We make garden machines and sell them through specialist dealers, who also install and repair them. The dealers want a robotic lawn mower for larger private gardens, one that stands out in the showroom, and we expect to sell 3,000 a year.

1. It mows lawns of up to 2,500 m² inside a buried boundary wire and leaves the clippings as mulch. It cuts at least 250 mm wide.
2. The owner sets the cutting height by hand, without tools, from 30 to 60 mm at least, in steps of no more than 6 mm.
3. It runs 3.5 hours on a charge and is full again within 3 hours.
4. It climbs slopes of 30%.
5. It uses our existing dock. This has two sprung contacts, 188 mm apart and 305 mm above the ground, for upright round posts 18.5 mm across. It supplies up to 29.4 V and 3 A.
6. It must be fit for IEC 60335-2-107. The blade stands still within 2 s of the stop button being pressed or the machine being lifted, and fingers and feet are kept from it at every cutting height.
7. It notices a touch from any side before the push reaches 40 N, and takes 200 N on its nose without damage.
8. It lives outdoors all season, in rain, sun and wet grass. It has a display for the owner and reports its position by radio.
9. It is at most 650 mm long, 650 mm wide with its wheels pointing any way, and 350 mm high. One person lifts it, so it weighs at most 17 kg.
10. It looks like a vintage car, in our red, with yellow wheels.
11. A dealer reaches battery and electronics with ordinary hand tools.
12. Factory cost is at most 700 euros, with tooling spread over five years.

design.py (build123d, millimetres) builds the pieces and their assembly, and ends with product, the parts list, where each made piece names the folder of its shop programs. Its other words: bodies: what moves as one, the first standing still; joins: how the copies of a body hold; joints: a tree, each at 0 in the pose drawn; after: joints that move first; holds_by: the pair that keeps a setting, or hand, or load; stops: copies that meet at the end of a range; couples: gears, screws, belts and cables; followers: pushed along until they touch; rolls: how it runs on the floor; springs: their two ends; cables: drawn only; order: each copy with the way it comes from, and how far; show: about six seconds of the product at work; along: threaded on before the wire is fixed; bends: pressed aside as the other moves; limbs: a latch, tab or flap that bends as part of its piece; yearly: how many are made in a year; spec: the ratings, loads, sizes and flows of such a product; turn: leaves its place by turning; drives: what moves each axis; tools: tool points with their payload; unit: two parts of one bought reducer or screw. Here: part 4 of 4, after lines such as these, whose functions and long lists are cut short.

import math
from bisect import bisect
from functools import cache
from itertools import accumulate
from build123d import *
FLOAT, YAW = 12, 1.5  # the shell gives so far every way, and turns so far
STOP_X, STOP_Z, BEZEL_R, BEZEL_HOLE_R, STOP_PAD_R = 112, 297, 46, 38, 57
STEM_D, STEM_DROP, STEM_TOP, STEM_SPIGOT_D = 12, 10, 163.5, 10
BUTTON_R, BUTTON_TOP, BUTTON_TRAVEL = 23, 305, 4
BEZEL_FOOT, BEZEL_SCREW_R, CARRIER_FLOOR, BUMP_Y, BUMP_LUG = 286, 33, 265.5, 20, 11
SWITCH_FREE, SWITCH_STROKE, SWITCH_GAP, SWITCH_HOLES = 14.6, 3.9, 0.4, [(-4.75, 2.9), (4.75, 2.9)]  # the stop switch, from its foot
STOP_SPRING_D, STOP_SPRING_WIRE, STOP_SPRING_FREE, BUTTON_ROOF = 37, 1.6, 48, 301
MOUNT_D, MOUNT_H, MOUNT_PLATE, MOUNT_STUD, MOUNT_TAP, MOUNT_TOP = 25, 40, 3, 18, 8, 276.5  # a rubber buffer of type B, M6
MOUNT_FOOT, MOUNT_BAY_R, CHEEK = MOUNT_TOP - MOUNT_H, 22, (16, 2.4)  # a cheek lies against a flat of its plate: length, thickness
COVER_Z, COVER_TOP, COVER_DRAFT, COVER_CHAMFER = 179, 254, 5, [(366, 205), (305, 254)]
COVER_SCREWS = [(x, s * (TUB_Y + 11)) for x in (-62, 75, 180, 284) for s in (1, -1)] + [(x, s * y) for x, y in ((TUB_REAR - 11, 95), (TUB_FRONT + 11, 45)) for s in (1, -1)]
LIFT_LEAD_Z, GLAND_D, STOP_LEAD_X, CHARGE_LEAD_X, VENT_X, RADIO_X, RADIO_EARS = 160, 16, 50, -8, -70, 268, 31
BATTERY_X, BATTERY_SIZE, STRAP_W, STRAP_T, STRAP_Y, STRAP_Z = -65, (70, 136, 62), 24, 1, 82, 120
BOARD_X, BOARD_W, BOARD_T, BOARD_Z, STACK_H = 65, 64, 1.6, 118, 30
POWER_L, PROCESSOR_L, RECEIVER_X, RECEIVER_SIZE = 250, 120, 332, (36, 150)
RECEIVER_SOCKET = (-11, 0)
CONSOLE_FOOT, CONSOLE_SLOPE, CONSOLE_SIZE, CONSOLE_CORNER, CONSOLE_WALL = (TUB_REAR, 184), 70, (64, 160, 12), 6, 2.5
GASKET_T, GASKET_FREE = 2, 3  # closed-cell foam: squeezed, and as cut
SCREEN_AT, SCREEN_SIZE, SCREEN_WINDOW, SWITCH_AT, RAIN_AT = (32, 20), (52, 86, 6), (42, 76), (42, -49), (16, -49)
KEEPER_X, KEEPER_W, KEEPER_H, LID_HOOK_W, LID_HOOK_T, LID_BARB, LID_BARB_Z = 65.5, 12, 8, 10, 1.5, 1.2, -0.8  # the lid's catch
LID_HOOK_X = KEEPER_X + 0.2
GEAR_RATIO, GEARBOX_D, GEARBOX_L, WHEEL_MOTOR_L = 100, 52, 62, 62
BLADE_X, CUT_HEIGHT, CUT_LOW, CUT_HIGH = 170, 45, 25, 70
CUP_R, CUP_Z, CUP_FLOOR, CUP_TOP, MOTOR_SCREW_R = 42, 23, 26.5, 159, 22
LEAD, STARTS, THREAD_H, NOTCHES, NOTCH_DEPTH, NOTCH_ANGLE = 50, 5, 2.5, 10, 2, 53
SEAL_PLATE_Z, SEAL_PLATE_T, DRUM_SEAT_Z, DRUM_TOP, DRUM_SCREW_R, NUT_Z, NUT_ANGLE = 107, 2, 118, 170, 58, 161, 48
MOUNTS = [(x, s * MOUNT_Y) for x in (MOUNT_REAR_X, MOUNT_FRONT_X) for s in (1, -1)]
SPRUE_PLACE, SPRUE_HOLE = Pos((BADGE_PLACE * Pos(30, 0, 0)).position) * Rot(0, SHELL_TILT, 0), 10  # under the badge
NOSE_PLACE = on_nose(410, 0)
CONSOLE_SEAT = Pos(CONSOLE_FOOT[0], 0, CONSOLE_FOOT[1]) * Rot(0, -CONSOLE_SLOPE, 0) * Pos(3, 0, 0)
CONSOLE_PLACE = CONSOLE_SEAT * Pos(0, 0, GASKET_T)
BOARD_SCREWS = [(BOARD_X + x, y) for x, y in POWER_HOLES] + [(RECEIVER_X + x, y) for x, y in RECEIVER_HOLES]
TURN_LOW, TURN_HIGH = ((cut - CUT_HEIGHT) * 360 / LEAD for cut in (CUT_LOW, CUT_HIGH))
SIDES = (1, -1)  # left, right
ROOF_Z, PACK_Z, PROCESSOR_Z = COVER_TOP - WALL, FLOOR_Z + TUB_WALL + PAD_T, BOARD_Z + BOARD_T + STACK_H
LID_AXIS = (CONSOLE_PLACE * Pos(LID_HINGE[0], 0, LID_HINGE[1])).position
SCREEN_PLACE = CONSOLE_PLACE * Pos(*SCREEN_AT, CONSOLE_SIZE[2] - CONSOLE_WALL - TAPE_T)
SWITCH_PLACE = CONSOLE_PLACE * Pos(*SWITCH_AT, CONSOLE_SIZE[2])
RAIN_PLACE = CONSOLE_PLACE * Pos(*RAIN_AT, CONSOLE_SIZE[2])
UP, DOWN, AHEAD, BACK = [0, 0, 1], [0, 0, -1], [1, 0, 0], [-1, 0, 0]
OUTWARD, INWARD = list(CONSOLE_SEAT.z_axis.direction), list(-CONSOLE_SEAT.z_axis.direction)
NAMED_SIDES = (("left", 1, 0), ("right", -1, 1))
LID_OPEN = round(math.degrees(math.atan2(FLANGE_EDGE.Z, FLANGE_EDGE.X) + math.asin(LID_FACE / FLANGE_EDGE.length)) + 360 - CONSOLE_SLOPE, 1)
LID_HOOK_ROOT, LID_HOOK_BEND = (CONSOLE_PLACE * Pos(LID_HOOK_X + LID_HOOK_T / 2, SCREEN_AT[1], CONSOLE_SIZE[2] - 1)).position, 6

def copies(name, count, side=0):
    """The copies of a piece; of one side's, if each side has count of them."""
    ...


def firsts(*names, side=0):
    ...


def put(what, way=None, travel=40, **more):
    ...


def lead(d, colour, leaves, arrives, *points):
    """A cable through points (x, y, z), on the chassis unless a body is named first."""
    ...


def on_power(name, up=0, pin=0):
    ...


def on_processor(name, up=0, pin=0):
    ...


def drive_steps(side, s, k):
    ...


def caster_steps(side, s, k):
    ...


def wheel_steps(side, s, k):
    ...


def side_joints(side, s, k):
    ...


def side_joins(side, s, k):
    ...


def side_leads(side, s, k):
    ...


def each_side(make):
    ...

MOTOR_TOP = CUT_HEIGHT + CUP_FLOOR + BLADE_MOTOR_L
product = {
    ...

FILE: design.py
    "joins": [
        *each_side(side_joins), ["Blade seal-1", "Motor cup-1", "press"], ["Vent-1", "Inner cover-1", "snap"], ["Main switch body-1", "Console-1", "snap"],
        ["Screen tape-1", "Console-1", "glue"], ["Touch screen-1", "Screen tape-1", "glue"],  # self-adhesive
        *([piece, "Shell-1", "glue"] for piece in firsts("Nose strip", "Left grille", "Right grille", "Badge")),
        ["Battery pad-2", "Battery strap-1", "glue"],  # self-adhesive
    ],

    "joints": [
        *each_side(side_joints),
        # The two detents hold 2.8 N m at least and the O-ring about 1 more, against 0.7 from the weight and the blade motor; 25 to 45 N at the ring's rim turn it
        {"name": "height", "type": "screw", "pitch": LEAD, "on": "chassis", "moves": "cup", "at": [BLADE_X, 0, NUT_Z], "axis": UP, "range": [TURN_LOW, TURN_HIGH], "holds_by": ["Detent leaf-1", "Motor cup-1"]},
        {"name": "blade", "type": "hinge", "on": "cup", "moves": "blade", "at": [BLADE_X, 0, CUT_HEIGHT + CUP_FLOOR + 5], "axis": UP},
        # The shell stands on four rubber buffers, 17 N a mm every way, and rubs nowhere. The bump sensors read shift and turn, and trip at 1.5 mm, 26 N.
        {"name": "float", "type": "slide", "on": "chassis", "moves": "mounts", "at": [STOP_X, 0, MOUNT_FOOT + MOUNT_PLATE], "axis": AHEAD, "range": [-FLOAT, FLOAT], "holds_by": ["Mount foot-1", "Shell mount-1"]},
        {"name": "sway", "type": "turn-slide", "on": "mounts", "moves": "shell", "at": [STOP_X, 0, MOUNT_TOP - MOUNT_PLATE], "axis": [0, 1, 0], "about": UP,
         "range": {"slide": [-FLOAT, FLOAT], "turn": [-YAW, YAW]}, "holds_by": ["Mount head-1", "Shell mount-1"]},
        {"name": "stop", "type": "slide", "on": "shell", "moves": "button", "at": [STOP_X, 0, STOP_Z - 5], "axis": DOWN, "range": [0, BUTTON_TRAVEL]},
        {"name": "plunger", "type": "slide", "on": "shell", "moves": "plunger", "at": [STOP_X, 0, CARRIER_FLOOR + 10], "axis": DOWN, "range": [0, SWITCH_STROKE]},
        {"name": "lid", "type": "hinge", "on": "chassis", "moves": "lid", "at": [LID_AXIS.X, SCREEN_AT[1], LID_AXIS.Z], "axis": [0, -1, 0], "range": [0, LID_OPEN], "after": {"lid hook": LID_HOOK_BEND}, "holds_by": "hand"},
        {"name": "main switch", "type": "hinge", "on": "chassis", "moves": "rocker", "at": list(SWITCH_PLACE.position), "axis": list(-SWITCH_PLACE.x_axis.direction), "range": [0, 20],
         "holds_by": ["Main switch body-1", "Main switch rocker-1"]},
    ],
    "limbs": [{"name": "lid hook", "of": "Console lid-1", "at": list(LID_HOOK_ROOT), "axis": [0, -1, 0], "range": [0, LID_HOOK_BEND],
               "box": [[CONSOLE_SIZE[0], SCREEN_AT[1] - LID_HOOK_W, -GASKET_T], [LID_HOOK_X + 2 * LID_HOOK_T, SCREEN_AT[1] + LID_HOOK_W, CONSOLE_SIZE[2] - 1]]}],
    "stops": [
        {"joint": "height", "at": TURN_LOW, "between": ["Motor cup-1", "Seal plate-1"]}, {"joint": "height", "at": TURN_HIGH, "between": ["Height ring-1", "Tub-1"]},
        *({"joint": joint, "at": s * FLOAT, "between": ["Switch carrier-1", "Inner cover-1"]} for joint in ("float", "sway.slide") for s in SIDES),
        {"joint": "stop", "at": 0, "between": ["Stop button-1", "Stop bezel-1"]}, {"joint": "stop", "at": BUTTON_TRAVEL, "between": ["Stop button-1", "Switch carrier-1"]},
        {"joint": "lid", "at": 0, "between": ["Console lid-1", "Console-1"]}, {"joint": "lid", "at": LID_OPEN, "between": ["Console lid-1", "Inner cover-1"]},
        *({"joint": f"{side} swivel.slide", "at": at, "between": pair} for side, s, k in NAMED_SIDES
          for at, pair in ((-STEM_DROP, firsts("Stem circlip", "Bush washer", side=k)), (0, [f"Caster stem-{k + 1}", f"Stem bush-{2 * k + 2}"]))),
    ],
    "couples": [{"follows": f"{side} rotor", "drive": f"{side} wheel", "ratio": GEAR_RATIO, "between": firsts("Wheel motor rotor", "Gearbox output", side=k), "unit": True} for side, s, k in NAMED_SIDES],
    "followers": [{"joint": "plunger", "between": ["Stop switch plunger-1", "Stop button-1"], "toward": -1}],
    "springs": [{"copy": "Stop spring-1", "from": ["shell", [STOP_X, 0, CARRIER_FLOOR]], "to": ["button", [STOP_X, 0, BUTTON_ROOF]]},
                *({"copy": mount, "from": ["chassis", [*at, MOUNT_FOOT + MOUNT_PLATE]], "to": ["shell", [*at, MOUNT_TOP - MOUNT_PLATE]]} for mount, at in zip(copies("Shell mount", 4), MOUNTS))],
    "bends": [[leaf, "Motor cup-1"] for leaf in copies("Detent leaf", 2)],
    "rolls": {"along": AHEAD, "wheels": [wheel for side, s, k in NAMED_SIDES for wheel in ([f"{side} wheel", f"Tyre-{k + 1}"], [f"{side} roller", *firsts("Roller outer half", "Roller inner half", side=k)])]},
    "drives": [
        *({"joint": f"{side} wheel", "by": firsts("Wheel motor stator", "Wheel motor rotor", side=k), "rated": 6, "peak": 10, "speed": 216} for side, s, k in NAMED_SIDES),
        {"joint": "blade", "by": ["Blade motor stator-1", "Blade motor rotor-1"], "rated": 0.32, "peak": 0.55, "speed": 2900 * 6},
    ],
    "tools": [{"on": "Blade-1", "at": [BLADE_X, 0, CUT_HEIGHT], "payload_kg": 0}],
    # Rails: the battery gives 25.9 V through an XT60 plug and a 15 A fuse, 8 A with all motors at their rating and 13 A at their peaks. The main switch works two
    #   transistors, which bring the motor rail up in 6 ms at 5 A. A converter makes 5 V, 1 A, and regulators 12 V for the gates and 3.3 V, 0.15 A.
    # Charging: the dock's charger gives 29.4 V at most and 3 A, through the knobs, the four-pin plug (two pins a pole), a diode and a transistor. The processor opens it
    #   when the current has tapered, or when the pack's thermistor (white cable) reads under 5 or over 45 C.
    # Wheel motors, 1.5 A and 2.5 A at the peak: a three-phase driver each, with a shunt and a limit at 2.5 A, yellow cables; their Hall sensors by the grey ones to the processor.
    # Blade motor, 4.7 A and 8 A at the peak: a bridge of six transistors, orange cable; Hall sensors and thermistor by a grey one to the processor, which eases the load when it is hot.
    # Stop button: its closed contact feeds the coils of four relays and the blade's gate supply, and clears a latch that only a new start command sets; its lead has a loop and a plug.
    #   Released, or with the main switch off, the relays (8 A at the wheels, 16 A at the blade) part each motor from its driver and short its windings:
    #   through two resistors of 0.33 ohm the blade stops in 2 s, and windings and gearing brake the wheels.
    # Lift, bump and rain sensors, screen and radio: a cable each to the processor board, which a flat cable links to the power board.
    # Every lead from the inner cover has a loop, so that the cover lifts 150 with its plugs in.
    # Wire receiver: a blue pair for its supply and a violet one for the signals of its two coils.
    "cables": [
        *each_side(side_leads),
        lead(5, "red", UP, DOWN, (-36, 58, PACK_Z + BATTERY_SIZE[2]), (-18, 76, 194), (44, 104, 194), on_power("battery", 44), on_power("battery")),
        lead(2.4, "white", UP, DOWN, (-36, 46, PACK_Z + BATTERY_SIZE[2]), (-20, 50, 192), (40, 56, 192), on_processor("battery heat", 20), on_processor("battery heat")),
        lead(3, "brown", INWARD, DOWN, tuple((SWITCH_PLACE * Pos(0, 0, -22)).position), (-84, -56, 214), (-64, -92, 206), (-28, -96, 204), (-16, -40, 206), (10, 50, 208), (70, 92, 200),
             on_power("main switch", 44), on_power("main switch")),
        lead(3.5, "grey", INWARD, DOWN, tuple((SCREEN_PLACE * Pos(0, 0, -SCREEN_SIZE[2])).position), tuple((CONSOLE_PLACE * Pos(*SCREEN_AT, -14)).position), (-80, 46, 214), (-70, 96, 216), (-36, 102, 218),
             (-26, 40, 218), (20, -10, 200), on_processor("screen", 22), on_processor("screen")),
        lead(2.4, "green", INWARD, DOWN, tuple((RAIN_PLACE * Pos(0, 0, -8)).position), tuple((RAIN_PLACE * Pos(0, 0, -26)).position), (-88, -72, 192), (-62, -110, 190), (-34, -104, 192), (-30, -40, 196),
             (36, 28, 198), on_processor("rain", 24), on_processor("rain")),
        lead(3.5, "black", BACK, [0, 1, 0], ("shell", (STOP_X - 5.5, 0, CARRIER_FLOOR - 5)), ("shell", (95, -13, 259)), (82, -30, 258), (84, -56, 257), (140, -62, 257), (152, -86, 257), (104, -98, 257), (60, -66, 262),
             (STOP_LEAD_X, -38, COVER_TOP + 15.5), (STOP_LEAD_X, -24, COVER_TOP + 15.5)),
        lead(3, "black", DOWN, DOWN, (STOP_LEAD_X, 0, COVER_TOP - 15), (34, -12, 226), (-30, -24, 228), (-60, -60, 226), (-30, -82, 216), (40, -102, 200), on_power("stop", 50), on_power("stop")),
        lead(4.5, "red", DOWN, DOWN, (CHARGE_LEAD_X, 0, COVER_TOP - 15), (-24, 4, 222), (-62, 12, 228), (-66, 48, 230), (-20, 60, 226), (60, 70, 216), on_power("charge", 60), on_power("charge")),
        lead(5, "orange", UP, DOWN, ("cup", (BLADE_X - 5, 0, MOTOR_TOP)), ("cup", (BLADE_X - 5, 0, MOTOR_TOP + 55)), (150, -22, 241), (116, -62, 238), (86, -108, 196), on_power("blade motor", 40), on_power("blade motor")),
        lead(3, "grey", UP, DOWN, ("cup", (BLADE_X + 4, 0, MOTOR_TOP)), ("cup", (BLADE_X + 4, 0, MOTOR_TOP + 55)), (152, -10, 242), (112, -34, 234), on_processor("blade halls", 30), on_processor("blade halls")),
        *(lead(2.4, colour, UP, DOWN, (RECEIVER_X + RECEIVER_SOCKET[0], RECEIVER_SOCKET[1] + y, BOARD_Z + BOARD_T), (RECEIVER_X - 14, y - 4, 142), (280, y - 50, 150), (210, y - 82, 150), (135, y - 68, 168),
               (102, y - 28, 188), on_processor("receiver", 18, y), on_processor("receiver", 0, y)) for colour, y in (("blue", 2), ("violet", -2))),
        lead(3.5, "white", DOWN, DOWN, (RADIO_X - 15, 12, ROOF_Z - 11.5), (262, 2, 214), (300, 6, 194), (306, 50, 186), (200, 68, 188), (135, 58, 198), (104, 16, 196), on_processor("radio", 22), on_processor("radio")),
        lead(1, "light grey", UP, DOWN, on_power("link"), on_power("link", 12), (27, 21, 144), (29, 17, 168), on_processor("link", 14), on_processor("link")),
    ],
    "order": [
        put("Tub-1"), *each_side(drive_steps),
        put("Cup O ring-1", UP, 80), put("Seal plate-1", UP, 80), put("Height drum-1", UP, 80), put(copies("Drum screw", 4), UP, 80),
        put("Motor cup-1", UP, 125, lead=LEAD, at=[BLADE_X, 0, NUT_Z]), put("Detent leaf-1", AHEAD, 20), put("Detent leaf-2", BACK, 20), put(copies("Leaf screw", 4), UP),
        put(firsts("Blade motor stator", "Blade motor rotor"), UP, 170), put(copies("Motor screw seal", 4), DOWN), put(copies("Motor screw", 4), DOWN), put("Blade seal-1", DOWN, 30),
        *each_side(caster_steps),
        {"group": "board stack", "steps": [put("Power board-1"), put(copies("Standoff", 4), UP, 10), put(copies("Standoff screw", 4), DOWN, 10)]},
        put("@board stack", UP, 90), put("Receiver board-1", UP, 90), put(copies("Board screw", len(BOARD_SCREWS)), UP, 90), put("Processor board-1", UP, 60), put(copies("Standoff screw", 4, 1), UP, 60),
        put("Battery pad-1", UP, 90), put("Battery-1", UP, 90), put("Battery pad-2", UP), put("Battery strap-1", UP, 70), put(copies("Strap screw", 2), UP, 80),
        {"group": "console", "steps": [
            put("Console-1"), put("Screen tape-1", INWARD, 20), put("Touch screen-1", INWARD, 20), put(firsts("Main switch body", "Main switch rocker"), OUTWARD, 30),
            put("Console lid-1", path=[list(CONSOLE_SEAT.x_axis.direction * 2), list(CONSOLE_SEAT.z_axis.direction * 25)]),
            put("Hinge pin-1", [0, 1, 0], 12), put("Hinge pin-2", [0, -1, 0], 12), put("Rain sensor-1", OUTWARD, 15), put("Rain sensor nut-1", INWARD, 15)]},
        {"group": "cover", "steps": [
            put("Inner cover-1"), put(copies("Post O ring", 4), UP, 10), put(copies("Mount foot", 4) + copies("Shell mount", 4) + copies("Mount head", 4), UP), put(copies("Post washer", 4), DOWN, 90),
            put(copies("Post nut", 4), DOWN, 90), put(copies("Charging stud", 2), UP, 15), put(copies("Ring terminal", 2), UP, 30), put(copies("Terminal nut", 2), UP, 30), put(copies("Bump sensor", 2), DOWN, 90),
            put("Radio module-1", DOWN, 90), put(copies("Radio screw", 2) + copies("Sensor screw", 2), DOWN, 90), put("Vent-1", UP, 15),
            put(firsts("Stop socket", "Charge socket"), UP, 20), put(firsts("Stop socket nut", "Charge socket nut"), DOWN, 90),
            put("Console gasket-1", OUTWARD, 20), put("@console", OUTWARD, 30), put(copies("Console screw", 4), INWARD, 25)]},
        put("Cover seal-1", UP, 50), put("@cover", UP, 60), put(copies("Cover screw", len(COVER_SCREWS)), UP, 90),
        *each_side(wheel_steps),
        {"group": "stop carrier", "steps": [
            put("Switch carrier-1"), put(firsts("Stop switch case", "Stop switch plunger"), UP), put(copies("Switch screw", 2), [0, -1, 0]), put(copies("Bump magnet", 2), DOWN, 10), put("Stop spring-1", UP)]},
        {"group": "shell", "steps": [
            put("Shell-1"), put(firsts("Left grille", "Right grille"), list(-NOSE_PLACE.x_axis.direction), 30), put("Nose strip-1", list(NOSE_PLACE.x_axis.direction), 30), put("Badge-1", UP, 10), put("Stop bezel-1", UP, 20), put("Stop button-1", DOWN, 60),
            put("@stop carrier", DOWN, 60), put(copies("Carrier screw", 3), DOWN, 60), put("Bumper-1", list(-SPRUE_PLACE.z_axis.direction), 80),
            put(copies("Bumper screw", 4), list(-SPRUE_PLACE.z_axis.direction), 50)]},
        put(firsts("Stop plug", "Charge plug"), UP, 15), put("@shell", UP, 250), put(copies("Dome cap", 2), UP, 30), put(copies("Knob base", 2), UP), put(copies("Charging knob", 2), UP, 20),
        put("Blade key-1", AHEAD, 10), put("Height ring-1", DOWN), put(copies("Ring screw", STARTS), DOWN), put("Blade boss-1", DOWN, 30), put("Boss washer-1", DOWN, 10), put("Boss screw-1", DOWN, 20),
        put("Blade-1", DOWN, 20), put(copies("Blade screw", 4), DOWN, 20),
    ],
    "show": [
        {"move": {"height": TURN_HIGH}, "seconds": 0.7}, {"move": {"height": -72}, "seconds": 0.7},
        {"move": {"roll": 450, "blade": 2160}, "seconds": 1.8, "steady": True},
        {"move": {"float": -FLOAT, "blade": 2520}, "seconds": 0.3},
        {"move": {"float": 0, "roll": 390, "left swivel.turn": 180, "right swivel.turn": -180, "blade": 3240}, "seconds": 0.8},
        {"move": {"roll": 100, "blade": 4500}, "seconds": 1, "steady": True},
        {"move": {"sway.slide": FLOAT / 2, "blade": 4590}, "seconds": 0.2}, {"move": {"sway.slide": 0, "blade": 4680}, "seconds": 0.2},
        {"move": {"stop": BUTTON_TRAVEL, "blade": 4860}, "seconds": 0.4}, {"move": {"stop": 0, "lid hook": LID_HOOK_BEND}, "seconds": 0.2}, {"move": {"lid": 120}, "seconds": 0.5},
    ],
    "spec": {
        "size": [580, 500, None],
        "grams": 15300, "volts": 25.9, "watts": 55, "run_hours": 3.5,
        "loads": [{"on": "Bumper-1", "newtons": 200, "way": BACK}, *({"joint": f"{side} wheel", "newton_metres": 6} for side, s, k in NAMED_SIDES)],
    },
}
